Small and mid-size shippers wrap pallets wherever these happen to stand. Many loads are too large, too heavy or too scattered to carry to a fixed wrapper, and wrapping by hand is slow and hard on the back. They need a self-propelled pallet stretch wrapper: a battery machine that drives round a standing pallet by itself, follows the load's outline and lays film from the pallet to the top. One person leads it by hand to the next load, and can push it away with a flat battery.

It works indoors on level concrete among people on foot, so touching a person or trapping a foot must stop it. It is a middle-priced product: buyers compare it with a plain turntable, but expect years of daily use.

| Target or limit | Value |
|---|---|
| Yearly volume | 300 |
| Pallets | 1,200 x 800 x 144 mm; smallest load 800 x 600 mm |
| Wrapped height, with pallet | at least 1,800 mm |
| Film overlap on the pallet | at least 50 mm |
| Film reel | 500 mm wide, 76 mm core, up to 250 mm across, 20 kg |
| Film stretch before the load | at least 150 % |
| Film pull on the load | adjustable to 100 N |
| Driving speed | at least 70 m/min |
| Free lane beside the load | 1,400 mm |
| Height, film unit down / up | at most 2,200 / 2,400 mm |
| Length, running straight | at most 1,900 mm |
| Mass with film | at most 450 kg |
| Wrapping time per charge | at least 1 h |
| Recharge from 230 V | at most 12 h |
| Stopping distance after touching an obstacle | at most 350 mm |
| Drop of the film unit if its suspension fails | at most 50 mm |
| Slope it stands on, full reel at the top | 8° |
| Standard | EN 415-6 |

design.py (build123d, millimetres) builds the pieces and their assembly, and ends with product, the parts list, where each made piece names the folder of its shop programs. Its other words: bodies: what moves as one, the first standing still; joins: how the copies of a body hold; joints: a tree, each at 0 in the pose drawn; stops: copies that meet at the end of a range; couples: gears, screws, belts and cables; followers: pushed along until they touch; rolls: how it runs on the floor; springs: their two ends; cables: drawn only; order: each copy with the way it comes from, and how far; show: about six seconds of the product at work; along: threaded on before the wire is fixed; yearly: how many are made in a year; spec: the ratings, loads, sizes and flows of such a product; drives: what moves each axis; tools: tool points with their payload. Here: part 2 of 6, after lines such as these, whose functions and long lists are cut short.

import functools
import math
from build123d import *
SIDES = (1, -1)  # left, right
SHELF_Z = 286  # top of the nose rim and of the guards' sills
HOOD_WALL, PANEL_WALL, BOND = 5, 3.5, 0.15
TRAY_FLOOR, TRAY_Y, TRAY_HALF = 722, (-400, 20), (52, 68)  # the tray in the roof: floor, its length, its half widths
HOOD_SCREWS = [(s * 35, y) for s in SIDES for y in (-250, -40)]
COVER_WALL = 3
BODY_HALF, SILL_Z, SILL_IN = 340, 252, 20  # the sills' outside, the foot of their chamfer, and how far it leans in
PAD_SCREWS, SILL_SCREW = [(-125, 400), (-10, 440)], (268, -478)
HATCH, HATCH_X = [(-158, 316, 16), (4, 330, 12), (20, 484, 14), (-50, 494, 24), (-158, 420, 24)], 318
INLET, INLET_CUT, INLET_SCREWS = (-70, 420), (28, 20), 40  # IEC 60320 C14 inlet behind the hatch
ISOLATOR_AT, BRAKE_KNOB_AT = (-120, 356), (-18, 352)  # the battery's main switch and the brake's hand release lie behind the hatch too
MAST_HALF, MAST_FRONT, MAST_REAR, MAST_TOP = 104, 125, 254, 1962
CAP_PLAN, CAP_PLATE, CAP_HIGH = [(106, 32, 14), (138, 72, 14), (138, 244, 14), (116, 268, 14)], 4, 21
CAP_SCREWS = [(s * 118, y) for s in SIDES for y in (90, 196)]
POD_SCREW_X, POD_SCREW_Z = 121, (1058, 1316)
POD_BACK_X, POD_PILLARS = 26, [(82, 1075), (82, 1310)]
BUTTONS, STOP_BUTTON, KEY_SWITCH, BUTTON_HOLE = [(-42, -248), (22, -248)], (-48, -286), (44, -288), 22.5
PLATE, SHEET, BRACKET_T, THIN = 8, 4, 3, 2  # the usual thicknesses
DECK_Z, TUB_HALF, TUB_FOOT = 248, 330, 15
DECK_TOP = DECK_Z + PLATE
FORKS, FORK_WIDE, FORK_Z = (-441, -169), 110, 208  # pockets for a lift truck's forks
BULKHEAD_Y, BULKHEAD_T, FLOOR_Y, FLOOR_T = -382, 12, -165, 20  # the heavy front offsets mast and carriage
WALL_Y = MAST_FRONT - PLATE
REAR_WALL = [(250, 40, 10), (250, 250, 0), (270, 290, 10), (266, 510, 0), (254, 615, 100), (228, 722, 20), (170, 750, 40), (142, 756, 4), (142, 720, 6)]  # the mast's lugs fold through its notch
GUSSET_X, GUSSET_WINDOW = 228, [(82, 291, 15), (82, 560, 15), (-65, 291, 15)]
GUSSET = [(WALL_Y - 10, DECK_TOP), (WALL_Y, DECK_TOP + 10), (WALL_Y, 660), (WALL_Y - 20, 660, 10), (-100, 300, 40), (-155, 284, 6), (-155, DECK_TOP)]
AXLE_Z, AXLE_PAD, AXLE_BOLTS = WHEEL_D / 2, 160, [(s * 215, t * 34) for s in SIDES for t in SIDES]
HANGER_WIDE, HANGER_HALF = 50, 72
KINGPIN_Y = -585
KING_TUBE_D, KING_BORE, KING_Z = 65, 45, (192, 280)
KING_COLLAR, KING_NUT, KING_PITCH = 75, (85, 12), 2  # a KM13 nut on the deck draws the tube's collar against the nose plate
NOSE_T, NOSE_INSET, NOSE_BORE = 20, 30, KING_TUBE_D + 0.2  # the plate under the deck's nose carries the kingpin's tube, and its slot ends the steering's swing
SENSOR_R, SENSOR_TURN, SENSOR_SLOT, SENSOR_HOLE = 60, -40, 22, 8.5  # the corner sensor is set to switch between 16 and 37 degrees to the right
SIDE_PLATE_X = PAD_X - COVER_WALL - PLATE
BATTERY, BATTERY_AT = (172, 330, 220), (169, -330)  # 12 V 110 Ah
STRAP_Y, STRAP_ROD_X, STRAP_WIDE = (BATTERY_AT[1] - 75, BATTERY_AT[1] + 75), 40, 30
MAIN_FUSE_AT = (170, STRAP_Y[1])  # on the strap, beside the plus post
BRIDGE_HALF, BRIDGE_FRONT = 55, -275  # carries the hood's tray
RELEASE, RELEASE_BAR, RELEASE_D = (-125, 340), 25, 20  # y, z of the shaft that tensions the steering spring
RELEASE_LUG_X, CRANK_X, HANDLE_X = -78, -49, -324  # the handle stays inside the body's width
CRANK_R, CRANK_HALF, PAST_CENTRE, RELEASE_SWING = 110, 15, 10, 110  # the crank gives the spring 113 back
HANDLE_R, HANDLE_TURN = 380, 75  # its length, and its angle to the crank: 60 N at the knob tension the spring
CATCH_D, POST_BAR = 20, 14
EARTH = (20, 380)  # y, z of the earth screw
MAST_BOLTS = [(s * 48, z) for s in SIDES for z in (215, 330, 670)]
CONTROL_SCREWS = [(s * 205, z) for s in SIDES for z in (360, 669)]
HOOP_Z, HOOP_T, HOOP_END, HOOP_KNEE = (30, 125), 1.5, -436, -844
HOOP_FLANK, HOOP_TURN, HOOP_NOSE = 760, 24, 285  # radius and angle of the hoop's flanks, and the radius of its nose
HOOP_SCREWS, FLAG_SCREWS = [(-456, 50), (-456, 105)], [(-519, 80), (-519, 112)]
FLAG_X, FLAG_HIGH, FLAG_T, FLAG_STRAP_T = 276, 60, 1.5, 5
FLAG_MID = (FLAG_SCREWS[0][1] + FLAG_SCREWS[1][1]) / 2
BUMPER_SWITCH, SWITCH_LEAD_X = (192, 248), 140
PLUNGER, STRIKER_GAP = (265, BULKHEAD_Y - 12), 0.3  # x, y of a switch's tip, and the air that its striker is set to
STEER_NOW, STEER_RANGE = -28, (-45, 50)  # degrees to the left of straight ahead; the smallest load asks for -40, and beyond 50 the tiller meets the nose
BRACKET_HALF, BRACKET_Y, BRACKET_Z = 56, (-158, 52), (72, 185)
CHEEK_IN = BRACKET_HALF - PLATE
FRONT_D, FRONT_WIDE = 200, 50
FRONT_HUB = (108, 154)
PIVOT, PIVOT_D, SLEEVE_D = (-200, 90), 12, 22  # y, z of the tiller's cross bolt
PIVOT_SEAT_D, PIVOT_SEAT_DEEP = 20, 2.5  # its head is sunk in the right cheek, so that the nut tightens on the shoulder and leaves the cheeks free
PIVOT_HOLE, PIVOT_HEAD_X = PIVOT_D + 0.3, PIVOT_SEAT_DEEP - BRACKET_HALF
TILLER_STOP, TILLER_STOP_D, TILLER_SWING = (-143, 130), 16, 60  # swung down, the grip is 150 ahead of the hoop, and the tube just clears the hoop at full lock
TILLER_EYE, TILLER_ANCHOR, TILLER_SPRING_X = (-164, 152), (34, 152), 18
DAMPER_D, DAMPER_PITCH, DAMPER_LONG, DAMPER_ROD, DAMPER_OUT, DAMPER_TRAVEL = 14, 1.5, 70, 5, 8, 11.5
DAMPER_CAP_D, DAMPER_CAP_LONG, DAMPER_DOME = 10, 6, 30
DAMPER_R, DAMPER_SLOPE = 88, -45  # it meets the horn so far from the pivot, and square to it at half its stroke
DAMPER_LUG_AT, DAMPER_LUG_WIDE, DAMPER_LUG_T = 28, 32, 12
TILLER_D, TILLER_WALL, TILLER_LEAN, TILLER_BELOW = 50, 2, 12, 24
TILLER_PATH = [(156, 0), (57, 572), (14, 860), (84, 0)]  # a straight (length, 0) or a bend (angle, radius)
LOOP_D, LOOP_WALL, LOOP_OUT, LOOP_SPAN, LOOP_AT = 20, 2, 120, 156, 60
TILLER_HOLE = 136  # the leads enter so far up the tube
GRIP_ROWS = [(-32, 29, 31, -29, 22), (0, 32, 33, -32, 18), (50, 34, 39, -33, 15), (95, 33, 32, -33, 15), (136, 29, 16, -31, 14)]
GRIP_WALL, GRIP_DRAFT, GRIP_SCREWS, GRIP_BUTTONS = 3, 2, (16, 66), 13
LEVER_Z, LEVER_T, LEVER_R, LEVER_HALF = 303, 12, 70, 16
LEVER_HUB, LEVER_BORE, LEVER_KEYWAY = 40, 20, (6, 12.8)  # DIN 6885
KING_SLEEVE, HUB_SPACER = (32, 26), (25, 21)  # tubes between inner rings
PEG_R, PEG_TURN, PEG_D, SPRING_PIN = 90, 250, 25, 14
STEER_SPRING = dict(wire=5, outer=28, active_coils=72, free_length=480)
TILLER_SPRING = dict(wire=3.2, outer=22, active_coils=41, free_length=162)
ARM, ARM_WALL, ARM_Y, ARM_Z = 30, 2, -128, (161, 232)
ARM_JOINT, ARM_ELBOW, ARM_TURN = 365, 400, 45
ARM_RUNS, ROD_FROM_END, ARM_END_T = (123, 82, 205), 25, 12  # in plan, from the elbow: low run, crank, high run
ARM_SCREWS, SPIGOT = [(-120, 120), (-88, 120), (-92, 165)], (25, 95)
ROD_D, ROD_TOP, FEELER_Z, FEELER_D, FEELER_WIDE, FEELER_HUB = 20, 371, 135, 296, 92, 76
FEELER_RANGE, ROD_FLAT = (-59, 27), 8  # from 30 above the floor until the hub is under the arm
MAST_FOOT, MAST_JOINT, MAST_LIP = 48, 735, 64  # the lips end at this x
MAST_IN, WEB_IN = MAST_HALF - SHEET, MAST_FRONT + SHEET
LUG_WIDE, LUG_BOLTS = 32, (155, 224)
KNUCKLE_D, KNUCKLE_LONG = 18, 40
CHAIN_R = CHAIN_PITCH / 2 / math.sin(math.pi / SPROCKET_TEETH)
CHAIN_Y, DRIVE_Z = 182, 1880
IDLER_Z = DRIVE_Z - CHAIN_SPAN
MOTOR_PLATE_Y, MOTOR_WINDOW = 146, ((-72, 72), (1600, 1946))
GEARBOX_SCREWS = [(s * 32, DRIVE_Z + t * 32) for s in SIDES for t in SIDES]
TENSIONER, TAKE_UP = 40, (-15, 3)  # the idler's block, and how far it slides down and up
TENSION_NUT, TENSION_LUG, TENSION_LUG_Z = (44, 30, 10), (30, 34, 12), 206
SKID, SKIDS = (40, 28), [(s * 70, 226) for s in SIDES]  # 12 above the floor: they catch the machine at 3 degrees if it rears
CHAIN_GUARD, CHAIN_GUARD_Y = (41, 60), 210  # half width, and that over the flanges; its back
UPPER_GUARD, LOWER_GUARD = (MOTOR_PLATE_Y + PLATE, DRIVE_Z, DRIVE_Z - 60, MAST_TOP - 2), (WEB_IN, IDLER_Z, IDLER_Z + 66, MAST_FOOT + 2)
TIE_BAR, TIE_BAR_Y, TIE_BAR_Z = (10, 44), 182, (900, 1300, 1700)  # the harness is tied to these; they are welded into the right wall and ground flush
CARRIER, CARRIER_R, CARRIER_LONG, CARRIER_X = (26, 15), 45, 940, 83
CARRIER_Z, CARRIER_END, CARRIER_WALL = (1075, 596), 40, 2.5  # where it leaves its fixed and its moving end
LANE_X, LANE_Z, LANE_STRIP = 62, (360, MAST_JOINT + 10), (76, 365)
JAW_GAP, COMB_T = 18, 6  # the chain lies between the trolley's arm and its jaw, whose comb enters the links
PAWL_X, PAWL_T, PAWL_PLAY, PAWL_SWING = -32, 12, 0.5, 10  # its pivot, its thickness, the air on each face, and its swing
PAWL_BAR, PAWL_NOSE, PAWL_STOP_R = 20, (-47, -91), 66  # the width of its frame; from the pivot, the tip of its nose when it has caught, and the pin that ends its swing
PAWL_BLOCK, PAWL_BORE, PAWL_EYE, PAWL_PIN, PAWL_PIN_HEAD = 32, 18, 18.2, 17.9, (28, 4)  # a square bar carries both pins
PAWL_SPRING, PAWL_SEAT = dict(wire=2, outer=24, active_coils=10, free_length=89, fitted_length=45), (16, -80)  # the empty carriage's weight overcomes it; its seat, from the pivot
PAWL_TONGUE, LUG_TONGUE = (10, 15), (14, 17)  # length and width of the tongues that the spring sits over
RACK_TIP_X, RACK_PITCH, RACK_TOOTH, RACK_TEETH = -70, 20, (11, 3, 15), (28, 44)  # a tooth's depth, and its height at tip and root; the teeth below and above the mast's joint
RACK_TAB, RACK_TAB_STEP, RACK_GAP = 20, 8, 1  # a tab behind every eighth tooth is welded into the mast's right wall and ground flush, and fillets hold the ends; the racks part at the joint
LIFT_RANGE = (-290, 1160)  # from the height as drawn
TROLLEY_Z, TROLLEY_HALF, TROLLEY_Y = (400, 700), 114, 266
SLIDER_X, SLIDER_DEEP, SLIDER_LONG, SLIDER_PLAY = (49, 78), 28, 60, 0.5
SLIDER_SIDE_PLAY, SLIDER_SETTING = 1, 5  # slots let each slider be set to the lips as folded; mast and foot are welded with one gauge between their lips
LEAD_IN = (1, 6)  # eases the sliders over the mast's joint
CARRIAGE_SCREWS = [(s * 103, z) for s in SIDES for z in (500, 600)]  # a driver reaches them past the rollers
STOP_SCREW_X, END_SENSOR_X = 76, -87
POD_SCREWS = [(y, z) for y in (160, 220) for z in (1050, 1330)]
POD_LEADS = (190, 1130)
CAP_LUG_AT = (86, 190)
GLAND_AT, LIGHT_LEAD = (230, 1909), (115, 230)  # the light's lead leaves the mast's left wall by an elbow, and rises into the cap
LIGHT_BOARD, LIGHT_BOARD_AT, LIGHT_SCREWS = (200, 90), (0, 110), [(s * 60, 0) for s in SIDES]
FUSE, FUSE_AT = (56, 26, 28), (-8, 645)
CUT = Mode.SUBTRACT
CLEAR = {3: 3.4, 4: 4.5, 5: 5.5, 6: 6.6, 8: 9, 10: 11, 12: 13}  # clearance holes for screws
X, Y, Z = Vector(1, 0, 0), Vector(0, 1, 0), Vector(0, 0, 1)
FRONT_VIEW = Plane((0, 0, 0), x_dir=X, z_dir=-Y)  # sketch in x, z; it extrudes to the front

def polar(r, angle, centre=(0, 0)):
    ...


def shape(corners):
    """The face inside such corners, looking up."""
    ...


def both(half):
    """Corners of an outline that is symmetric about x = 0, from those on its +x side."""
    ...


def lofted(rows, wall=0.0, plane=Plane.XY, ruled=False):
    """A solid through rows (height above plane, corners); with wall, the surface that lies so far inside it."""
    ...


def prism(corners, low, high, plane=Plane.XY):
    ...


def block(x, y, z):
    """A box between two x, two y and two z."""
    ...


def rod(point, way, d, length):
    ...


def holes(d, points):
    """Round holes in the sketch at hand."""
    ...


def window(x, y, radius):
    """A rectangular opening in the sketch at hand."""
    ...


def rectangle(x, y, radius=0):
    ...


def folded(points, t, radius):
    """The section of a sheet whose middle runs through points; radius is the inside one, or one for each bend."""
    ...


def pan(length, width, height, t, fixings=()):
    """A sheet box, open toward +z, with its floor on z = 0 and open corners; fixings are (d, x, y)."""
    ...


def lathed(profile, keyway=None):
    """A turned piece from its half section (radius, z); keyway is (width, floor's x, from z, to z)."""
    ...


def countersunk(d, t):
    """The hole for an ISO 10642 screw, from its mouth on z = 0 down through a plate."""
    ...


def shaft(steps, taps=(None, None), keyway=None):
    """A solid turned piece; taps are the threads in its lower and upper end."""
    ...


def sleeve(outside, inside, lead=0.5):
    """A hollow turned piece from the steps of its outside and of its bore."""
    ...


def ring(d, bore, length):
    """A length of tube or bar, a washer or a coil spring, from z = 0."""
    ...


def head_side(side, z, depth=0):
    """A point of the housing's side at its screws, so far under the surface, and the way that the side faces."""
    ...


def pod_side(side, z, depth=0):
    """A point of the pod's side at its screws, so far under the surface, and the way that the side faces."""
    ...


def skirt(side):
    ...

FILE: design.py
def make_right_skirt():
    return skirt(-1)


def make_fork_channel():
    edge, floor = (FORK_WIDE + SHEET) / 2, FORK_Z - SHEET / 2
    with BuildPart() as channel:
        with BuildSketch(Plane.YZ):
            add(folded([(-edge, DECK_Z), (-edge, floor), (edge, floor), (edge, DECK_Z)], SHEET, SHEET))
        extrude(amount=TUB_HALF, both=True)
    return channel.part


def switch_screws():
    return [(s * x, FLAG_MID) for s in SIDES for x in (BUMPER_SWITCH[0] + 14, BUMPER_SWITCH[1] - 14)]


def make_bulkhead():
    with BuildPart() as plate:
        with BuildSketch():
            add(shape(rectangle((-TUB_HALF, TUB_HALF), (TUB_FOOT, DECK_Z))))
            holes(4, switch_screws())
            holes(14, [(s * SWITCH_LEAD_X, FLAG_MID) for s in SIDES])
        extrude(amount=BULKHEAD_T)
    return plate.part


def make_floor_plate():
    with BuildPart() as plate:
        with BuildSketch():
            add(shape(rectangle((-TUB_HALF, TUB_HALF), (BULKHEAD_Y + BULKHEAD_T, FLOOR_Y))))
        extrude(amount=FLOOR_T)
    return plate.part


WALL_LEADS = (-62, 600)  # the harness passes from the control plate into the mast


def make_rear_wall():
    with BuildPart() as wall:
        with BuildSketch():
            add(shape(both(REAR_WALL)))
            holes(CLEAR[10], MAST_BOLTS)
            holes(6, CONTROL_SCREWS)
            holes(40, [WALL_LEADS])
            holes(9, chain_guard_screws(IDLER_Z) + shield_screws(LOWER_GUARD))  # room for their tips
            wide, high, _ = TENSION_NUT
            window((-wide / 2 - 2, wide / 2 + 2), (IDLER_Z + TAKE_UP[0] - high / 2 - 2, IDLER_Z + TAKE_UP[1] + high / 2 + 2), 4)  # the chain tensioner's nut slides in it
        extrude(amount=PLATE)
    return wall.part


def make_gusset():
    with BuildPart() as gusset:
        with BuildSketch():
            add(shape(GUSSET))
            add(shape(GUSSET_WINDOW), mode=CUT)
        extrude(amount=PLATE)
    return gusset.part


def make_axle_hanger():
    edge, floor = HANGER_HALF - PLATE / 2, AXLE_PAD + PLATE / 2
    with BuildPart() as hanger:
        with BuildSketch(Plane.YZ):
            add(folded([(-edge, DECK_Z), (-edge, floor), (edge, floor), (edge, DECK_Z)], PLATE, 10))
        extrude(amount=HANGER_WIDE / 2, both=True)
        add([rod((0, y, AXLE_PAD - 1), Z, CLEAR[10], PLATE + 2) for _, y in AXLE_BOLTS[:2]], mode=CUT)
    return hanger.part


def make_kingpin_tube():
    z0, z1 = KING_Z
    return sleeve([(KING_COLLAR, z0, DECK_Z - NOSE_T), (KING_TUBE_D, DECK_Z - NOSE_T, z1)], [(51.98, z0, z0 + 15), (KING_BORE, z0 + 15, z1 - 15), (51.98, z1 - 15, z1)])  # seats for 6205 bearings


def side_plate(side):
    with BuildPart() as plate:
        with BuildSketch():
            add(shape([(-146, DECK_TOP), (-46, DECK_TOP), (-46, 264, 3), (46, 264, 3), (46, 470, 10), (-50, 476, 20), (-146, 414, 20)]))
            holes(5, PAD_SCREWS)
            if side > 0:
                window(*[(c - s / 2, c + s / 2) for c, s in zip(INLET, INLET_CUT)], 3)
                holes(3, [(INLET[0] + s * INLET_SCREWS / 2, INLET[1]) for s in SIDES])
                holes(5, [EARTH])
                holes(BUTTON_HOLE, [ISOLATOR_AT])
                holes(12.5, [BRAKE_KNOB_AT])
            else:
                holes(RELEASE_BAR + 0.4, [RELEASE])
        extrude(amount=PLATE)
    return plate.part


def make_inlet_plate():
    return side_plate(1)


def make_release_plate():
    return side_plate(-1)


def make_release_lug():
    y, z = RELEASE
    with BuildPart() as lug:
        with BuildSketch():
            add(shape([(y - 28, DECK_TOP), (y + 60, DECK_TOP), (y + 34, z + 12, 20), (y + 8, z + 36, 14), (y - 44, z + 36, 12)]))
            holes(RELEASE_D + 0.4, [RELEASE])
        extrude(amount=PLATE)
    return lug.part


def make_post():
    return shaft([(POST_BAR, 0, SHELF_Z - COVER_WALL - DECK_TOP)], (None, 5))


def make_catch_post():
    return shaft([(CATCH_D, 0, HATCH_X - COVER_WALL - 5 - SIDE_PLATE_X - PLATE)])


def make_hood_bridge():
    edge, top = BRIDGE_HALF - SHEET / 2, TRAY_FLOOR - HOOD_WALL
    with BuildPart() as bridge:
        with BuildSketch(FRONT_VIEW.offset(-WALL_Y)):
            add(folded([(-edge, top - 30), (-edge, top - SHEET / 2), (edge, top - SHEET / 2), (edge, top - 30)], SHEET, SHEET))
        extrude(amount=WALL_Y - BRIDGE_FRONT)
        add([rod((x, y, top + 1), -Z, CLEAR[6], SHEET + 2) for x, y in HOOD_SCREWS], mode=CUT)
    return bridge.part


def make_battery_tray():
    return pan(BATTERY[0] + 2 * THIN + 5, BATTERY[1] + 2 * THIN + 5, 22, THIN)


def make_battery_strap():
    """An H on both rods, so that it cannot swing onto a post."""
    with BuildPart() as strap:
        with BuildSketch():
            with Locations(*[(0, y) for y in STRAP_Y]):
                RectangleRounded(2 * BATTERY_AT[0] + 100, STRAP_WIDE, 5)
            with Locations((STRAP_ROD_X, BATTERY_AT[1])):
                Rectangle(STRAP_WIDE, STRAP_Y[1] - STRAP_Y[0])
            holes(CLEAR[8], [(STRAP_ROD_X, y) for y in STRAP_Y])
            holes(4, unit_screws(FUSE, MAIN_FUSE_AT))
        extrude(amount=PLATE)
    return strap.part


# ================================================================ bumper
def make_bumper_hoop():
    x = TUB_HALF - HOOP_T / 2
    apex = HOOP_KNEE - x / math.tan(math.radians(HOOP_TURN))
    with BuildPart() as hoop:
        with BuildSketch(Plane.XY.offset(HOOP_Z[0])):
            add(folded([(x, HOOP_END), (x, HOOP_KNEE), (0, apex), (-x, HOOP_KNEE), (-x, HOOP_END)], HOOP_T, [HOOP_FLANK, HOOP_NOSE, HOOP_FLANK]))
        extrude(amount=HOOP_Z[1] - HOOP_Z[0], dir=Z)
        for d, screws in ((CLEAR[6], HOOP_SCREWS), (CLEAR[5], FLAG_SCREWS)):
            add([rod((-BODY_HALF, y, z), X, d, 2 * BODY_HALF) for y, z in screws], mode=CUT)
    return hoop.part


def strip_plate(screws, d, wide, t):
    with BuildPart() as strip:
        with BuildSketch():
            with Locations((screws[0][0], sum(HOOP_Z) / 2)):
                RectangleRounded(wide, HOOP_Z[1] - HOOP_Z[0], 3)
            holes(d, screws)
        extrude(amount=t)
    return strip.part


def make_hoop_clamp():
    return strip_plate(HOOP_SCREWS, CLEAR[6], 36, SHEET)


def make_flag_strap():
    return strip_plate(FLAG_SCREWS, 5, 24, FLAG_STRAP_T)


def make_bumper_flag():
    """A leaf on the hoop's end: a push anywhere on the hoop swings one flag onto its switch, and the leaf takes the overtravel. Turned over, it serves the other side."""
    x = TUB_HALF - HOOP_T - FLAG_T / 2
    with BuildPart() as flag:
        with BuildSketch():
            add(folded([(x, -533), (x, -498), (FLAG_X, -436), (FLAG_X, BULKHEAD_Y - 4)], FLAG_T, 4 * FLAG_T))
        extrude(amount=FLAG_HIGH / 2, both=True)
        add([rod((x - 2, y, z - FLAG_MID), X, CLEAR[5], 4) for y, z in FLAG_SCREWS], mode=CUT)
        add(rod((FLAG_X - 2, PLUNGER[1], 0), X, CLEAR[5], 4), mode=CUT)
    return flag.part


# ================================================================ steering
STEER = Pos(0, KINGPIN_Y, 0) * Rot(0, 0, STEER_NOW)


def steered(point):
    return (STEER * Pos(point)).position


def steer_way(way):
    return Vector(way).rotate(Axis.Z, STEER_NOW)


def corner_sensor():
    return polar(SENSOR_R, 180 + SENSOR_TURN, (0, KINGPIN_Y))


def cheek(side):
    (front, rear), (foot, top) = BRACKET_Y, BRACKET_Z
    y, z = PIVOT
    with BuildPart() as plate:
        with BuildSketch():
            add(shape([(y - 19, foot, 17), (rear, foot, 30), (rear, top - PLATE), (front, top - PLATE), (front, 124, 24), (y - 19, z + 12, 17)]))
            holes(PIVOT_HOLE, [PIVOT])
            holes(25.3, [(0, FRONT_D / 2)])
            if side < 0:
                holes(8, ARM_SCREWS)
        extrude(amount=PLATE)
        if side < 0:
            add(rod((y, z, 0), Z, PIVOT_SEAT_D, PIVOT_SEAT_DEEP), mode=CUT)
    return plate.part


def make_left_cheek():
    return cheek(1)


def make_right_cheek():
    return cheek(-1)


def make_bracket_top():
    with BuildPart() as top:
        with BuildSketch():
            add(shape(rectangle((-BRACKET_HALF, BRACKET_HALF), BRACKET_Y, 2)))
            holes(25.2, [(0, 0)])
            holes(PEG_D + 0.3, [polar(PEG_R, PEG_TURN)])
        extrude(amount=PLATE)
    return top.part


def make_cross_bar():
    return ring(TILLER_STOP_D, 0, 2 * CHEEK_IN)


FRONT_AXLE = [(19.98, -FRONT_HUB[1] + 0.5, -FRONT_HUB[0]), (25, -FRONT_HUB[0], FRONT_HUB[0]), (19.98, FRONT_HUB[0], FRONT_HUB[1] - 0.5)]


def make_front_axle():
    return shaft(FRONT_AXLE, (10, 10))


KINGPIN = [(25, BRACKET_Z[1] - PLATE, BRACKET_Z[1]), (32, BRACKET_Z[1], KING_Z[0]), (24.99, KING_Z[0], KING_Z[1] - 1), (LEVER_BORE - 0.02, KING_Z[1] - 1, LEVER_Z + LEVER_T - 0.5)]
KINGPIN_KEY = (6, 6.5, KING_Z[1] + 3, KING_Z[1] + 31)  # DIN 6885


def make_kingpin():
    return shaft(KINGPIN, (None, 8), KINGPIN_KEY)


def make_steering_hub():
    z0, z1 = KING_Z[1], LEVER_Z + LEVER_T
    with BuildPart() as hub:
        add(sleeve([(KING_SLEEVE[0], z0, z0 + 2), (LEVER_HUB, z0 + 2, z1)], [(LEVER_BORE, z0, z1)]))
        add(block((0, LEVER_KEYWAY[1]), (-LEVER_KEYWAY[0] / 2, LEVER_KEYWAY[0] / 2), (z0, z1)), mode=CUT)
    return hub.part


def make_kingpin_sleeve():
    z0, z1 = KING_Z[0] + 15, KING_Z[1] - 15
    return sleeve([(KING_SLEEVE[0], z0, z1)], [(KING_SLEEVE[1], z0, z1)])


def hub_spacer(hub):
    half = hub / 2 - BEARINGS[6004][3]
    return sleeve([(HUB_SPACER[0], -half, half)], [(HUB_SPACER[1], -half, half)])


def make_front_spacer():
    return hub_spacer(FRONT_HUB[1] - FRONT_HUB[0])


def make_feeler_spacer():
    return hub_spacer(FEELER_HUB)


def make_wheel_cap():
    return sleeve([(26, 0, 1), (40, 1, 4)], [(10.5, 0, 4)], 0.3)


def make_steering_lever():
    with BuildPart() as lever:
        with BuildSketch():
            Circle(LEVER_HUB / 2 + 8)
            SlotCenterPoint((-LEVER_R / 2, 0), (0, 0), 2 * LEVER_HALF)
            holes(LEVER_HUB + 0.3, [(0, 0)])
            holes(SPRING_PIN + 0.3, [(-LEVER_R, 0)])
        extrude(amount=LEVER_T)
    return lever.part


PEG_LONG = DECK_Z - 4 - (BRACKET_Z[1] - PLATE)


def make_steering_peg():
    return ring(PEG_D, 0, PEG_LONG)


SPRING_POST, PIN_NECK = [(SPRING_PIN, 0, 56), (19, 56, 60)], 40  # the spring's hook lies in the neck


def make_spring_post():
    r = SPRING_PIN / 2
    with BuildPart() as pin:
        add(shaft(SPRING_POST))
        add(lathed(rectangle((r - 1, r), (PIN_NECK - 2.5, PIN_NECK + 2.5))), mode=CUT)
    return pin.part


HUB_D, HUB_LONG, HUB_PIN, HANDLE_D, KNOB_D, KNOB_THREAD = 35, 20, 6, 16, 32, 8
HANDLE_WAY = Vector(polar(1, HANDLE_TURN))
RELEASE_SHAFT = [(RELEASE_BAR, HANDLE_X - 14, RELEASE_LUG_X - 0.5), (RELEASE_D, RELEASE_LUG_X - 0.5, CRANK_X + PLATE)]


def make_release_shaft():
    with BuildPart() as part:
        add(shaft(RELEASE_SHAFT))
        add(rod((0, -RELEASE_BAR, CRANK_X - HUB_LONG / 2), Y, HUB_PIN, 2 * RELEASE_BAR), mode=CUT)
        add(rod(Z * HANDLE_X - HANDLE_WAY * RELEASE_BAR, HANDLE_WAY, HANDLE_D, 2 * RELEASE_BAR), mode=CUT)
    return part.part


def make_release_crank():
    with BuildPart() as crank:
        with BuildSketch():
            Circle(HUB_D / 2 + 4)
            SlotCenterPoint((CRANK_R / 2, 0), (0, 0), 2 * CRANK_HALF)
            holes(RELEASE_D + 0.4, [(0, 0)])
            holes(SPRING_PIN + 0.3, [(CRANK_R, 0)])
        extrude(amount=PLATE)
    return crank.part


def make_release_hub():
    with BuildPart() as hub:
        add(sleeve([(HUB_D, 0, HUB_LONG)], [(RELEASE_D + 0.1, 0, HUB_LONG)]))
        add(rod((0, -HUB_D, HUB_LONG / 2), Y, HUB_PIN, 2 * HUB_D), mode=CUT)
    return hub.part


def make_release_handle():
    return shaft([(HANDLE_D, -RELEASE_BAR / 2, HANDLE_R - 19), (KNOB_THREAD, HANDLE_R - 19, HANDLE_R)])


def spring_between(a, b, gap):
    """The two ends of a tension spring between two pins."""
    way = (b - a).normalized()
    return a + way * gap[0], b - way * gap[1]


CRANK = Plane((CRANK_X, *RELEASE), x_dir=(0, *polar(1, -PAST_CENTRE)), z_dir=X)
STEER_SPRING_ENDS = spring_between(steered((-LEVER_R, 0, LEVER_Z + PIN_NECK)), CRANK.from_local_coords((CRANK_R, 0, PIN_NECK)), (SPRING_PIN / 2 + 0.4, SPRING_PIN / 2 + 1.8))
TILLER_SPRING_ENDS = spring_between(steered((TILLER_SPRING_X, *TILLER_EYE)), steered((TILLER_SPRING_X, *TILLER_ANCHOR)), (4, TILLER_STOP_D / 2))


def coil(spring, ends):
    return ring(spring["outer"], spring["outer"] - 2 * spring["wire"], (ends[1] - ends[0]).length)


def make_steering_spring():
    return coil(STEER_SPRING, STEER_SPRING_ENDS)


def make_tiller_spring():
    return coil(TILLER_SPRING, TILLER_SPRING_ENDS)


# ================================================================ tiller
TILLER_WAY = Vector(0, *polar(1, 90 + TILLER_LEAN))
TILLER_START = Vector(0, *PIVOT) - TILLER_WAY * TILLER_BELOW


@functools.cache
def tiller_line():
    edges, point, way = [], TILLER_START, TILLER_WAY
    for size, radius in TILLER_PATH:
        if radius:
            axis = Axis(point + way.cross(X) * radius, -X)
            edges.append(Edge.make_three_point_arc(point, *((Pos(axis.position) * Rot(-a, 0, 0) * Pos(point - axis.position)).position for a in (size / 2, size))))
        else:
            edges.append(Edge.make_line(point, point + way * size))
        point, way = edges[-1] @ 1, edges[-1] % 1
    return edges


def bent_tube(edges, d, wall=0):
    with BuildPart() as tube:
        with BuildSketch(Plane(edges[0] @ 0, z_dir=edges[0] % 0)):
            Circle(d / 2)
            if wall:
                Circle(d / 2 - wall, mode=CUT)
        sweep(path=Wire(edges))
    return tube.part


GRIP = Plane(tiller_line()[-1] @ 0, x_dir=-X, z_dir=tiller_line()[-1] % 0)  # its y points up


def tiller_holes():
    """Point, way, diameter and depth: for the pivot's sleeve, the leads and the head's screws."""
    behind = TILLER_WAY.cross(X)
    return [(Vector(-TILLER_D / 2, *PIVOT), X, SLEEVE_D, TILLER_D), (TILLER_START + TILLER_WAY * TILLER_HOLE + behind * TILLER_D / 2, -behind, 12, 8),
            *[(GRIP.from_local_coords((0, -TILLER_D / 2, s)), GRIP.y_dir, 5.5, TILLER_D) for s in GRIP_SCREWS]]


def make_tiller_tube():
    with BuildPart() as tube:
        add(bent_tube(tiller_line(), TILLER_D, TILLER_WALL))
        add([rod(point - way, way, d, depth + 2) for point, way, d, depth in tiller_holes()], mode=CUT)
    return tube.part


SLEEVE_HALF = CHEEK_IN - 1.2


def make_pivot_sleeve():
    return sleeve([(SLEEVE_D - 0.2, -SLEEVE_HALF, SLEEVE_HALF)], [(14, -SLEEVE_HALF, SLEEVE_HALF)])


STOP_BAR = Vector(TILLER_STOP) - Vector(PIVOT)
STOP_ANGLE, STOP_OFF = math.degrees(math.atan2(STOP_BAR.Y, STOP_BAR.X)), math.degrees(math.asin(TILLER_STOP_D / 2 / STOP_BAR.length))
UPPER_HORN, LOWER_HORN = STOP_ANGLE + STOP_OFF, STOP_ANGLE - STOP_OFF - TILLER_SWING


def make_tiller_lug():
    """Its two horns meet the bracket's cross bar at the ends of the tiller's swing; the lower one bears the pull on the handle, and the upper one reaches out to the damper."""
    reach, upper, lower = STOP_BAR.length, UPPER_HORN, LOWER_HORN
    back = Vector(polar(TILLER_D / 2, TILLER_LEAN, PIVOT))
    on_tube = lambda s: tuple(back + Vector(polar(s, 90 + TILLER_LEAN)))[:2]
    corners = [on_tube(-22), (*polar(reach - 6, lower - 20, PIVOT), 10), (*polar(reach + 6, lower - 12, PIVOT), 6), (*polar(reach + 6, lower, PIVOT), 3), (*polar(reach - 10, lower, PIVOT), 8),
               (*polar(reach - 11, (lower + upper) / 2, PIVOT), 30), (*polar(reach - 14, upper, PIVOT), 4), (*polar(DAMPER_R + 5, upper, PIVOT), 2), (*polar(DAMPER_R + 5, upper + 8, PIVOT), 5),
               (*polar(reach + 14, upper + 30, PIVOT), 10), on_tube(64)]
    with BuildPart() as lug:
        with BuildSketch():
            add(shape(corners))
            holes(8, [TILLER_EYE])
        extrude(amount=PLATE)
    return lug.part


DAMPER_WAY = Vector(0, *polar(1, DAMPER_SLOPE))
DOME_CENTRE = Vector(0, *polar(DAMPER_DOME, UPPER_HORN - 90, polar(DAMPER_R, UPPER_HORN, PIVOT)))  # the cap's dome rests on the upper horn


def make_damper_lug():
    half = DAMPER_LUG_WIDE / 2
    with BuildPart() as lug:
        with BuildSketch():
            add(shape([(-half, -half, 10), (CHEEK_IN, -half), (CHEEK_IN, half), (-half, half, 10)]))
            holes(DAMPER_D, [(0, 0)])
        extrude(amount=DAMPER_LUG_T)
    return lug.part


def loop_line():
    """From one end to the other: x out from the tiller, y along it."""
    half = LOOP_SPAN / 2
    with BuildLine() as line:
        Line((0, -half), (LOOP_OUT - half, -half))
        ThreePointArc((LOOP_OUT - half, -half), (LOOP_OUT, 0), (LOOP_OUT - half, half))
        Line((LOOP_OUT - half, half), (0, half))
    return line.wire().order_edges()


def make_handle_loop():
    return bent_tube(loop_line(), LOOP_D, LOOP_WALL)


def loop_planes():
    upper, bend = GRIP.from_local_coords((0, 0, LOOP_AT)), tiller_line()[2]
    lower = min((bend @ (k / 2000) for k in range(2001)), key=lambda p: abs((p - upper).length - LOOP_SPAN))
    chord = (upper - lower).normalized()
    return [Plane((upper + lower) / 2 + out * (TILLER_D / 2 + 0.05), x_dir=out, z_dir=out.cross(chord)) for out in (X, -X)]


GRIP_LEAN = math.tan(math.radians(GRIP_DRAFT))

def grip_end(side, end):
    """The drafted end of the upper (side 1) or lower shell; end is 1 at the tip and -1 where the tube enters."""
    return Plane((0, 0, GRIP_ROWS[-(end > 0)][0] - 0.01 * end), x_dir=X, z_dir=(0, side * GRIP_LEAN, end))


def grip_body(side, wall=0.0):
    """Half of the switch head, or what lies a wall inside it, on the axes of the tiller's last straight."""
    rows = [(s, both([(half + under * GRIP_LEAN, under, r), (half, 0), (half - top * GRIP_LEAN, top, r)])) for s, half, top, under, r in GRIP_ROWS]
    with BuildPart() as body:
        add(lofted(rows, wall))
        split(bisect_by=Plane.XZ, keep=Keep.BOTTOM if side > 0 else Keep.TOP)
        for end in SIDES:
            split(bisect_by=grip_end(side, end).offset(-wall), keep=Keep.BOTTOM)
        if not wall:
            fillet([e for e in body.faces().sort_by(Axis.Z)[-1].edges() if abs(e.center().Y) > 1], 4)
    return body.part.solid()


def grip_hollow(side):
    """The room inside a shell: round its bosses, with the ways for the tube, the loops and the screws."""
    with BuildPart() as room:
        add(grip_body(side, GRIP_WALL))
        for s in GRIP_SCREWS:
            r = 5.6 if side > 0 else 7.6
            add(Solid.make_cone(r, r + 0.4, 24, Plane((0, side * 20, s), z_dir=Y * side)) - rod((0, 0, 0), Z, TILLER_D + 0.1, 100), mode=CUT)
            add(rod((0, side * 20, s), Y * side, *((6, 13) if side > 0 else (5.2, 9))))
        add([rod((0, 0, -40), Z, TILLER_D + 1.5, 14), rod((-40, 0, LOOP_AT), X, LOOP_D + 1.5, 80)])
    return room.part


def grip_counterbores():
    return [Solid.make_cone(5.2, 5.4, 10, Plane((0, -28, s), z_dir=-Y)) for s in GRIP_SCREWS]


def make_switch_head():
    with BuildPart() as top:
        add(grip_body(1))
        add(grip_hollow(1), mode=CUT)
    return top.part


GRIP_HOLES = [grip_end(-1, 1).location * Pos(s * GRIP_BUTTONS, -12, 0) for s in SIDES]


def make_switch_head_base():
    with BuildPart() as base:
        add(grip_body(-1))
        add([grip_hollow(-1), *grip_counterbores()], mode=CUT)
        add([place * rod((0, 0, 1), -Z, 12.2, GRIP_WALL + 2) for place in GRIP_HOLES], mode=CUT)
    return base.part


# ================================================================ feeler
ARM_WAY = Vector(polar(1, 180 + ARM_TURN))


def arm_points():
    low, crank, high = ARM_RUNS
    elbow, rise = Vector(-ARM_ELBOW, ARM_Y, ARM_Z[0]), Z * (ARM_Z[1] - ARM_Z[0])
    return [Vector(-BRACKET_HALF - PLATE, ARM_Y, ARM_Z[0]), Vector(-ARM_JOINT, ARM_Y, ARM_Z[0]), elbow, elbow + ARM_WAY * low,
            elbow + ARM_WAY * (low + crank) + rise, elbow + ARM_WAY * (low + crank + high) + rise]


def arm_length(k):
    """Place, length and the (mitre, bevel) of both cuts of the arm's k-th tube, which lies along its own x."""
    points = arm_points()
    ways = [(b - a).normalized() for a, b in zip(points, points[1:])]
    plane = Plane(points[k], x_dir=ways[k], z_dir=ways[k].cross(Z.cross(ways[k])).normalized())
    cuts = [ways[k] + ways[min(max(j, 0), len(ways) - 1)] for j in (k - 1, k + 1)]
    return plane, (points[k + 1] - points[k]).length, [[math.degrees(math.atan(-n.dot(d) / n.dot(ways[k]))) for d in (plane.y_dir, plane.z_dir)] for n in cuts]


ARM_PIN = 40  # the screw that holds the outer arm lies so far before the joint
ROD_AT = arm_points()[-1] - ARM_WAY * ROD_FROM_END


def arm_tube(k, hole=None):
    _, length, cuts = arm_length(k)
    with BuildPart() as tube:
        with BuildSketch(Plane.YZ.offset(-ARM)):
            RectangleRounded(ARM, ARM, 3)
            RectangleRounded(ARM - 2 * ARM_WALL, ARM - 2 * ARM_WALL, 1, mode=CUT)
        extrude(amount=length + 2 * ARM)
        for x, (mitre, bevel), keep in zip((0, length), cuts, (Keep.TOP, Keep.BOTTOM)):
            split(bisect_by=Plane((x, 0, 0), z_dir=(1, -math.tan(math.radians(mitre)), -math.tan(math.radians(bevel)))), keep=keep)
        if hole:
            add(rod((length - hole[0], 0, -ARM), Z, hole[1], 2 * ARM), mode=CUT)
    return tube.part


def make_inner_arm():
    return arm_tube(0, (ARM_PIN, CLEAR[8]))


def make_arm_elbow():
    return arm_tube(1)


def make_low_arm():
    return arm_tube(2)


def make_arm_crank():
    return arm_tube(3)


def make_high_arm():
    return arm_tube(4, (ROD_FROM_END, ROD_D + 0.5))


SPIGOT_IN = 22  # so much of the spigot is welded into the elbow


def make_arm_spigot():
    with BuildPart() as spigot:
        with BuildSketch(Plane.YZ):
            Rectangle(SPIGOT[0], SPIGOT[0])
        extrude(amount=SPIGOT[1])
        add(rod((SPIGOT[1] - SPIGOT_IN - ARM_PIN, 0, -ARM), Z, 8, 2 * ARM), mode=CUT)
    return spigot.part


def make_arm_foot():
    with BuildPart() as foot:
        with BuildSketch():
            add(shape(rectangle((-150, -76), (108, BRACKET_Z[1] - 2), 5)))
            holes(CLEAR[8], ARM_SCREWS)
        extrude(amount=PLATE)
    return foot.part


def make_arm_end():
    with BuildPart() as end:
        with BuildSketch():
            RectangleRounded(ARM + 6, ARM + 6, 3)
            holes(10, [(0, 0)])
        extrude(amount=ARM_END_T)
    return end.part


HUB_TOP = FEELER_Z + FEELER_HUB / 2
FEELER_ROD = [(19.98, HUB_TOP - FEELER_HUB + 0.5, HUB_TOP), (26, HUB_TOP, HUB_TOP + 2), (30, HUB_TOP + 2, HUB_TOP + 16), (ROD_D, HUB_TOP + 16, ROD_TOP)]
ROD_FLAT_Z = (ARM_Z[1] - FEELER_RANGE[1] - 5, ARM_Z[1] - FEELER_RANGE[0] + 5)  # the clamp screw meets the flat's two ends


def make_feeler_rod():
    with BuildPart() as part:
        add(shaft(FEELER_ROD, (10, None)))
        add(block((ROD_FLAT, ROD_D), (-ROD_D, ROD_D), ROD_FLAT_Z), mode=CUT)
    return part.part


# ================================================================ mast
def mast_section():
    x, front, rear = MAST_HALF - SHEET / 2, MAST_FRONT + SHEET / 2, MAST_REAR - SHEET / 2
    return folded([(-MAST_LIP, rear), (-x, rear), (-x, front), (x, front), (x, rear), (MAST_LIP, rear)], SHEET, SHEET)


LIFT_STOP_Z = (TROLLEY_Z[0] + LIFT_RANGE[0] - 6.5, TROLLEY_Z[1] + LIFT_RANGE[1] + 6.5)
END_SENSOR_Z = (TROLLEY_Z[0] + LIFT_RANGE[0] + 20, TROLLEY_Z[1] + LIFT_RANGE[1] - 20)


def lip_cuts(end):
    """Holes for two stops and a sensor, and the lips' eased corners at the joint."""
    spots = [(8, s * STOP_SCREW_X, LIFT_STOP_Z[end]) for s in SIDES] + [(SENSOR_HOLE, END_SENSOR_X, END_SENSOR_Z[end])]
    deep, long = LEAD_IN
    eased = both([(MAST_LIP, MAST_JOINT - long), (MAST_LIP + deep, MAST_JOINT), (MAST_LIP, MAST_JOINT + long)])
    return [*[rod((x, MAST_REAR + 1, z), -Y, d, SHEET + 2) for d, x, z in spots], prism(eased, -MAST_REAR - 1, SHEET + 1 - MAST_REAR, FRONT_VIEW)]


def chain_guard_screws(z):
    return [(s * (CHAIN_GUARD[1] - 8), z + t * 40) for s in SIDES for t in SIDES]


def shield_screws(guard):
    _, z, mouth, _ = guard
    return [(s * 14, mouth + math.copysign(13, z - mouth)) for s in SIDES]


def carrier_screws(end):
    return [(CARRIER_X, CARRIER_Z[end] + CARRIER_END * k) for k in (0.25, 0.75)]


RACK_Z = (MAST_JOINT - RACK_TEETH[0] * RACK_PITCH - RACK_GAP / 2, MAST_JOINT + RACK_GAP / 2)  # the foot of each rack


def rack_tabs(end):
    return [RACK_Z[end] + RACK_PITCH * k for k in range(2, RACK_TEETH[end], RACK_TAB_STEP)]


def rack_slots(end):
    wide, long = PLATE / 2 + 0.15, RACK_TAB / 2 + 0.15
    return [block((-MAST_HALF, -MAST_IN), (PAWL_Y - wide, PAWL_Y + wide), (z - long, z + long)) for z in rack_tabs(end)]


def make_mast():
    with BuildPart() as mast:
        with BuildSketch(Plane.XY.offset(MAST_JOINT)):
            add(mast_section())
        extrude(amount=MAST_TOP - MAST_JOINT)
        with BuildSketch(FRONT_VIEW.offset(-WEB_IN)):
            add(shape(rectangle(*MOTOR_WINDOW, 6)))
        extrude(amount=SHEET, mode=CUT)
        add([rod((MAST_HALF + 1, y, z), -X, 4, SHEET + 2) for y, z in POD_SCREWS], mode=CUT)
        add([rod((MAST_HALF + 1, *at), -X, d, SHEET + 2) for at, d in ((POD_LEADS, 26), (GLAND_AT, 12))], mode=CUT)
        add([rod((-MAST_HALF - 1, TIE_BAR_Y, z), X, TIE_BAR[0] + 0.2, SHEET + 2) for z in TIE_BAR_Z], mode=CUT)
        for d, y in ((4, MAST_FRONT), (9, MAST_REAR - SHEET)):  # the energy chain's screws, and a driver's way to them
            add([rod((x, y, z), Y, d, SHEET) for x, z in carrier_screws(0)], mode=CUT)
        add(lip_cuts(1), mode=CUT)
        add(rack_slots(1), mode=CUT)
    return mast.part


def make_mast_foot():
    with BuildPart() as foot:
        with BuildSketch(Plane.XY.offset(MAST_FOOT)):
            add(mast_section())
        extrude(amount=MAST_JOINT - MAST_FOOT)
        with BuildSketch(FRONT_VIEW.offset(-WEB_IN)):
            with Locations(*MAST_BOLTS):
                Circle(CLEAR[10] / 2)
            with Locations(WALL_LEADS):
                Circle(18)
            with Locations(*chain_guard_screws(IDLER_Z), *shield_screws(LOWER_GUARD)):
                Circle(2)
            with Locations((0, IDLER_Z + sum(TAKE_UP) / 2)):
                SlotCenterToCenter(TAKE_UP[1] - TAKE_UP[0], CLEAR[12], rotation=90)
        extrude(amount=SHEET, mode=CUT)
        add([rod((-MAST_HALF, y, CLAMP_Z), X, 14, SHEET) for y in CLAMP_SCREWS], mode=CUT)  # the jaw's screws and their driver pass here
        add(lip_cuts(0), mode=CUT)
        add(rack_slots(0), mode=CUT)
    return foot.part


def catch_rack(end):
    """The pawl lands on the level tops of its teeth; on the way up their backs push it out."""
    (deep, land, base), foot = RACK_TOOTH, RACK_Z[end]
    root, tops = RACK_TIP_X - deep, [foot + RACK_PITCH * (k + 1) for k in range(RACK_TEETH[end])]
    teeth = [c for z in tops for c in ((root, z - base, 1), (RACK_TIP_X, z - land), (RACK_TIP_X, z), (root, z, 1))]
    with BuildPart() as rack:
        with BuildSketch():
            add(shape([(-MAST_IN, foot), (root, foot), *teeth[:-1], (-MAST_IN, tops[-1])]))
            with Locations(*[(-MAST_IN - SHEET / 2, z) for z in rack_tabs(end)]):
                Rectangle(SHEET, RACK_TAB)
        extrude(amount=PLATE / 2, both=True)
    return rack.part


def make_lower_rack():
    return catch_rack(0)


def make_upper_rack():
    return catch_rack(1)


TENSIONER_Y = WEB_IN + TENSIONER / 2


def make_mast_base():
    with BuildPart() as base:
        with BuildSketch():
            add(shape(rectangle((-MAST_HALF, MAST_HALF), (MAST_FRONT, MAST_REAR), PLATE)))
            holes(8, SKIDS)
        extrude(amount=PLATE)
    return base.part


SKID_SUNK = 10  # its screw's head lies so deep, on a large washer


def make_skid():
    d, high = SKID
    return sleeve([(d, 0, high)], [(25, 0, SKID_SUNK + 2), (CLEAR[8], SKID_SUNK + 2, high)], 1)


def make_lane_strip():
    with BuildPart() as strip:
        with BuildSketch():
            add(shape([(0, 0), (LANE_STRIP[0], 0, 20), (*LANE_STRIP, 20), (0, LANE_STRIP[1])]))
        extrude(amount=SHEET)
    return strip.part


def make_mast_lug():
    with BuildPart() as lug:
        with BuildSketch():
            add(shape([(0, LUG_BOLTS[0] - 20), (LUG_WIDE, LUG_BOLTS[0] - 20, 8), (LUG_WIDE, LUG_BOLTS[1] + 20, 8), (0, LUG_BOLTS[1] + 20)]))
            holes(CLEAR[10], [(LUG_WIDE / 2 + 2, y) for y in LUG_BOLTS])
        extrude(amount=PLATE / 2, both=True)
    return lug.part


def make_hinge_knuckle():
    return sleeve([(KNUCKLE_D, 0, KNUCKLE_LONG)], [(10, 0, KNUCKLE_LONG)])


def make_hinge_eye():
    return sleeve([(KNUCKLE_D, 0, KNUCKLE_LONG)], [(10.5, 0, KNUCKLE_LONG)])


def make_tie_bar():
    return ring(TIE_BAR[0], 0, TIE_BAR[1])


def chain_guard(foot, z, mouth, end):
    """A hat over a sprocket."""
    half, brim = CHAIN_GUARD
    side = [(brim, foot + THIN / 2), (half, foot + THIN / 2), (half, CHAIN_GUARD_Y - THIN / 2)]
    with BuildPart() as hat:
        with BuildSketch(Plane.XY.offset(mouth)):
            add(folded(both(side), THIN, THIN))
        extrude(amount=end - mouth, dir=Z)
        add([rod((x, foot - 1, at), Y, CLEAR[4], THIN + 2) for x, at in chain_guard_screws(z)], mode=CUT)
    return hat.part


def make_upper_chain_guard():
    return chain_guard(*UPPER_GUARD)


def make_lower_chain_guard():
    return chain_guard(*LOWER_GUARD)


def chain_shield(foot, z, mouth, end):
    """An angle that shuts a guard's mouth to fingers; the chain runs through its two notches."""
    inward, half, air = math.copysign(1, z - mouth), CHAIN_GUARD[0] - THIN, 2.5
    y, leg = foot + THIN / 2, mouth + inward * THIN / 2
    notch = prism(rectangle((CHAIN_R - 6 - air, half + 5), (CHAIN_Y - 8.5 - air, CHAIN_Y + 8.5 + air), 2), leg - THIN, leg + THIN)
    with BuildPart() as shield:
        with BuildSketch(Plane.YZ):
            add(folded([(y, mouth + inward * 20), (y, leg), (CHAIN_GUARD_Y - THIN - 1, leg)], THIN, THIN))
        extrude(amount=half, both=True)
        add([notch, notch.mirror(Plane.YZ)], mode=CUT)
        add([rod((x, foot - 1, at), Y, CLEAR[4], THIN + 2) for x, at in shield_screws((foot, z, mouth, end))], mode=CUT)
    return shield.part


def make_upper_chain_shield():
    return chain_shield(*UPPER_GUARD)


def make_lower_chain_shield():
    with BuildPart() as shield:
        add(chain_shield(*LOWER_GUARD))
        add(rod((0, TENSIONER_Y, LOWER_GUARD[2]), -Z, 11, THIN), mode=CUT)  # for the tension screw
    return shield.part


def make_motor_plate():
    with BuildPart() as plate:
        with BuildSketch():
            add(shape(rectangle((-MAST_IN, MAST_IN), UPPER_GUARD[2:])))
            holes(42, [(0, DRIVE_Z)])
            holes(CLEAR[6], GEARBOX_SCREWS)
            holes(4, chain_guard_screws(DRIVE_Z) + shield_screws(UPPER_GUARD))
        extrude(amount=PLATE)
    return plate.part


HOUSING_LUG_T = 12


def make_housing_lug():
    point, way = head_side(1, 0, COVER_WALL)
    edge = lambda y: (point.X - way.Y / way.X * (y - point.Y), y)
    with BuildPart() as lug:
        with BuildSketch():
            add(shape([(78, 90, 3), (*edge(90), 3), edge(MAST_FRONT - 8), (MAST_HALF - 2 * SHEET, MAST_FRONT), (78, MAST_FRONT)]))
        extrude(amount=HOUSING_LUG_T / 2, both=True)
        add(rod(point + way, -way, 5, 30), mode=CUT)
    return lug.part


def make_cap_lug():
    with BuildPart() as lug:
        with BuildSketch():
            add(shape([(74, -18, 6), (MAST_IN, -18), (MAST_IN, 18), (74, 18, 6)]))
            holes(6, [(CAP_LUG_AT[0], 0)])
        extrude(amount=PLATE)
    return lug.part


def make_cap_plate():
    with BuildPart() as plate:
        with BuildSketch():
            add(shape(both(CAP_PLAN)))
            holes(CLEAR[6], [(s * CAP_LUG_AT[0], CAP_LUG_AT[1]) for s in SIDES])
            holes(4, CAP_SCREWS)
            holes(3, [(x + LIGHT_BOARD_AT[0], y + LIGHT_BOARD_AT[1]) for x, y in LIGHT_SCREWS])
            holes(14, [LIGHT_LEAD])
        extrude(amount=CAP_PLATE)
    return plate.part


def board(size, screws):
    with BuildPart() as pcb:
        with BuildSketch():
            Rectangle(*size)
            holes(3.2, screws)
        extrude(amount=1.6)
    return pcb.part


def make_light_board():
    return board(LIGHT_BOARD, LIGHT_SCREWS)


def make_pod_plate():
    x, half = MAST_HALF + SHEET / 2, 185
    mid_z = sum(POD_SCREW_Z) / 2
    ends = []
    for side in (-1, 1):
        point, way = pod_side(side, 0, COVER_WALL + SHEET / 2)
        ends.append([(at, point.Y - way.X / way.Y * (at - point.X)) for at in (x, POD_SCREW_X + 12)])
    with BuildPart() as plate:
        with BuildSketch(Plane.XY.offset(mid_z)):
            add(folded([ends[0][1], ends[0][0], ends[1][0], ends[1][1]], SHEET, SHEET))
        extrude(amount=half - 25, both=True)
        for d, spots in ((CLEAR[4], POD_SCREWS), (4, POD_PILLARS), (26, [POD_LEADS])):
            add([rod((MAST_HALF - 1, y, z), X, d, SHEET + 2) for y, z in spots], mode=CUT)
        add([rod(point, -way, 4, SHEET + 2) for point, way in (pod_side(s, z, COVER_WALL - 1) for s in SIDES for z in POD_SCREW_Z)], mode=CUT)
    return plate.part


def make_tensioner():
    """The idler's block. The screw above pushes it down and the idler's own screw clamps it; both are reached through the mast's open back."""
    with BuildPart() as part:
        Box(TENSIONER, TENSIONER, TENSIONER)
        add(rod((0, TENSIONER / 2, 0), -Y, CLEAR[12], TENSIONER), mode=CUT)
    return part.part


def make_tensioner_nut():
    with BuildPart() as nut:
        with BuildSketch():
            RectangleRounded(*TENSION_NUT[:2], 4)
            holes(12, [(0, 0)])
        extrude(amount=TENSION_NUT[2])
    return nut.part


def make_tension_lug():
    wide, deep, t = TENSION_LUG
    with BuildPart() as lug:
        with BuildSketch():
            add(shape(both([(wide / 2, WEB_IN), (wide / 2, WEB_IN + deep, 10)])))
            holes(8, [(0, TENSIONER_Y)])
        extrude(amount=t)
    return lug.part


# ================================================================ trolley
SLIDER_Z = (TROLLEY_Z[0] + SLIDER_LONG / 2, TROLLEY_Z[1] - SLIDER_LONG / 2)
SLIDER_SCREW_X, SLIDER_SCREW_Z = 56, 16
SLIDER_SCREWS = [(s * SLIDER_SCREW_X, z + t * SLIDER_SCREW_Z) for s in SIDES for z in SLIDER_Z for t in SIDES]
CLAMP_Z, CLAMP_SCREWS = sum(TROLLEY_Z) / 2, (CHAIN_Y - 16, CHAIN_Y + 16)
ARM_X = CHAIN_R + 5.95  # the trolley's arm lies against the outside of the left strand
JAW_X, JAW_PLATE = ARM_X - JAW_GAP, (50, 56)
JAW_WINDOW = ((-8, 30), (CLAMP_Z - 32, CLAMP_Z + 32))  # the jaw goes in through the trolley's plate and the pawl
PAWL_PINS = [(PAWL_X, CLAMP_Z), (PAWL_X, CLAMP_Z + PAWL_STOP_R)]  # the pivot and the stop
PAWL_Y = TROLLEY_Y - PAWL_BLOCK - PAWL_PLAY - PAWL_T / 2  # the middle of pawl and racks
PAWL_FRONT, PAWL_BOSS = PAWL_Y - PAWL_T / 2, PAWL_BORE / 2 + PAWL_T
PAWL_SPRING_ENDS = [Vector(PAWL_X + PAWL_SEAT[0] + x, PAWL_Y, CLAMP_Z + PAWL_SEAT[1]) for x in (0, PAWL_SPRING["fitted_length"])]
CARRIER_Y = (WEB_IN, WEB_IN + CARRIER[1] + 2 * CARRIER_R)  # the backs of the energy chain's two runs


def make_trolley_plate():
    with BuildPart() as plate:
        with BuildSketch():
            add(shape(rectangle((-TROLLEY_HALF, TROLLEY_HALF), TROLLEY_Z, 8)))
            with Locations(*SLIDER_SCREWS):
                SlotCenterToCenter(SLIDER_SETTING, CLEAR[6], mode=CUT)
            window(*JAW_WINDOW, 4)
            holes(8, CARRIAGE_SCREWS)
        extrude(amount=PLATE)
        add([Pos(*p) * FLIP * countersunk(6, PLATE) for p in PAWL_PINS], mode=CUT)
    return plate.part


SLIDER_GROOVE = (MAST_LIP - SLIDER_SIDE_PLAY, MAST_REAR - SHEET - SLIDER_PLAY, MAST_REAR + SLIDER_PLAY)


def make_slider():
    (floor, y0, y1), (flare, long), end = SLIDER_GROOVE, LEAD_IN, SLIDER_LONG / 2
    with BuildPart() as slider:
        with BuildSketch():
            add(shape(rectangle(SLIDER_X, (TROLLEY_Y - SLIDER_DEEP, TROLLEY_Y))))
        extrude(amount=end, both=True)
        with BuildSketch(Plane.YZ.offset(floor)):
            wall = [(flare, -end), (0, long - end), (0, end - long), (flare, end)]
            add(shape([(y1 + out, z) for out, z in wall] + [(y0 - out, -z) for out, z in wall]))
        extrude(amount=SLIDER_X[1] - floor, mode=CUT)
        add([rod((SLIDER_SCREW_X, TROLLEY_Y, t * SLIDER_SCREW_Z), -Y, 6, SLIDER_DEEP) for t in SIDES], mode=CUT)
    return slider.part


def make_chain_arm():
    half, high = (size / 2 for size in JAW_PLATE)
    lower = [(CHAIN_Y - half, -high, 4), (PAWL_FRONT, -high, 0)]
    with BuildPart() as arm:
        with BuildSketch():
            add(shape([(y, CLAMP_Z + z, r) for y, z, r in lower] + [(y, CLAMP_Z - z, r) for y, z, r in reversed(lower)]))
            holes(6, [(y, CLAMP_Z) for y in CLAMP_SCREWS])
        extrude(amount=PLATE)
    return arm.part


def on_pawl(x, z):
    """Where a point of the pawl lies in work, from its place about the pivot when the pawl has caught."""
    return polar(math.hypot(x, z), math.degrees(math.atan2(z, x)) + PAWL_SWING, PAWL_PINS[0])


def make_pawl():
    """A frame round the jaw's window, with the slot for its stop above the pivot and its nose below."""
    (_, x1), (z0, z1) = JAW_WINDOW
    left, low, high, right, top = x1 + PAWL_BAR, z0 - PAWL_BAR, z1 + PAWL_BAR, on_pawl(0, PAWL_STOP_R)[0] - PAWL_BOSS, PAWL_PINS[1][1] + PAWL_BOSS
    (x, z), (long, wide), (seat_x, _, seat_z) = PAWL_NOSE, PAWL_TONGUE, PAWL_SPRING_ENDS[0]
    heel = on_pawl(x + 15, z)
    nose = [(*on_pawl(x + 15, z + 18), 10), (*on_pawl(x, z + 2), 0.5), (*on_pawl(x, z), 0.5), heel, (seat_x, heel[1], 1)]
    tongue = [(seat_x, seat_z - wide / 2), (seat_x + long, seat_z - wide / 2, 4), (seat_x + long, seat_z + wide / 2, 4), (seat_x, seat_z + wide / 2)]
    frame = [(seat_x, low, 8), (left, low, 12), (left, high, 12), (PAWL_X + PAWL_BOSS, high, 4), (PAWL_X + PAWL_BOSS, top, PAWL_BOSS), (right, top, PAWL_BOSS), (right, CLAMP_Z + PAWL_STOP_R / 2, 40)]
    with BuildPart() as pawl:
        with BuildSketch():
            add(shape(nose + tongue + frame))
            window(*JAW_WINDOW, 4)
            holes(PAWL_EYE, PAWL_PINS[:1])
            SlotArc(CenterArc(PAWL_PINS[0], PAWL_STOP_R, 90 + 0.25, PAWL_SWING - 0.5), PAWL_PIN + 0.6, mode=CUT)  # its ends meet the pin
        extrude(amount=PAWL_T)
    return pawl.part


def make_pawl_block():
    with BuildPart() as bar:
        with BuildSketch():
            with Locations((0, PAWL_STOP_R / 2)):
                Rectangle(PAWL_BLOCK, PAWL_STOP_R + 2 * PAWL_BORE)
            holes(PAWL_BORE, [(0, 0), (0, PAWL_STOP_R)])
        extrude(amount=PAWL_BLOCK)
    return bar.part


def make_pawl_pin():
    """Its screw draws it down on the trolley's plate, and its head leaves the pawl free."""
    (head, high), long = PAWL_PIN_HEAD, PAWL_BLOCK + PAWL_T + 2 * PAWL_PLAY
    return shaft([(PAWL_PIN, 0, long), (head, long, long + high)], (6, None))


def make_pawl_spring():
    return coil(PAWL_SPRING, PAWL_SPRING_ENDS)
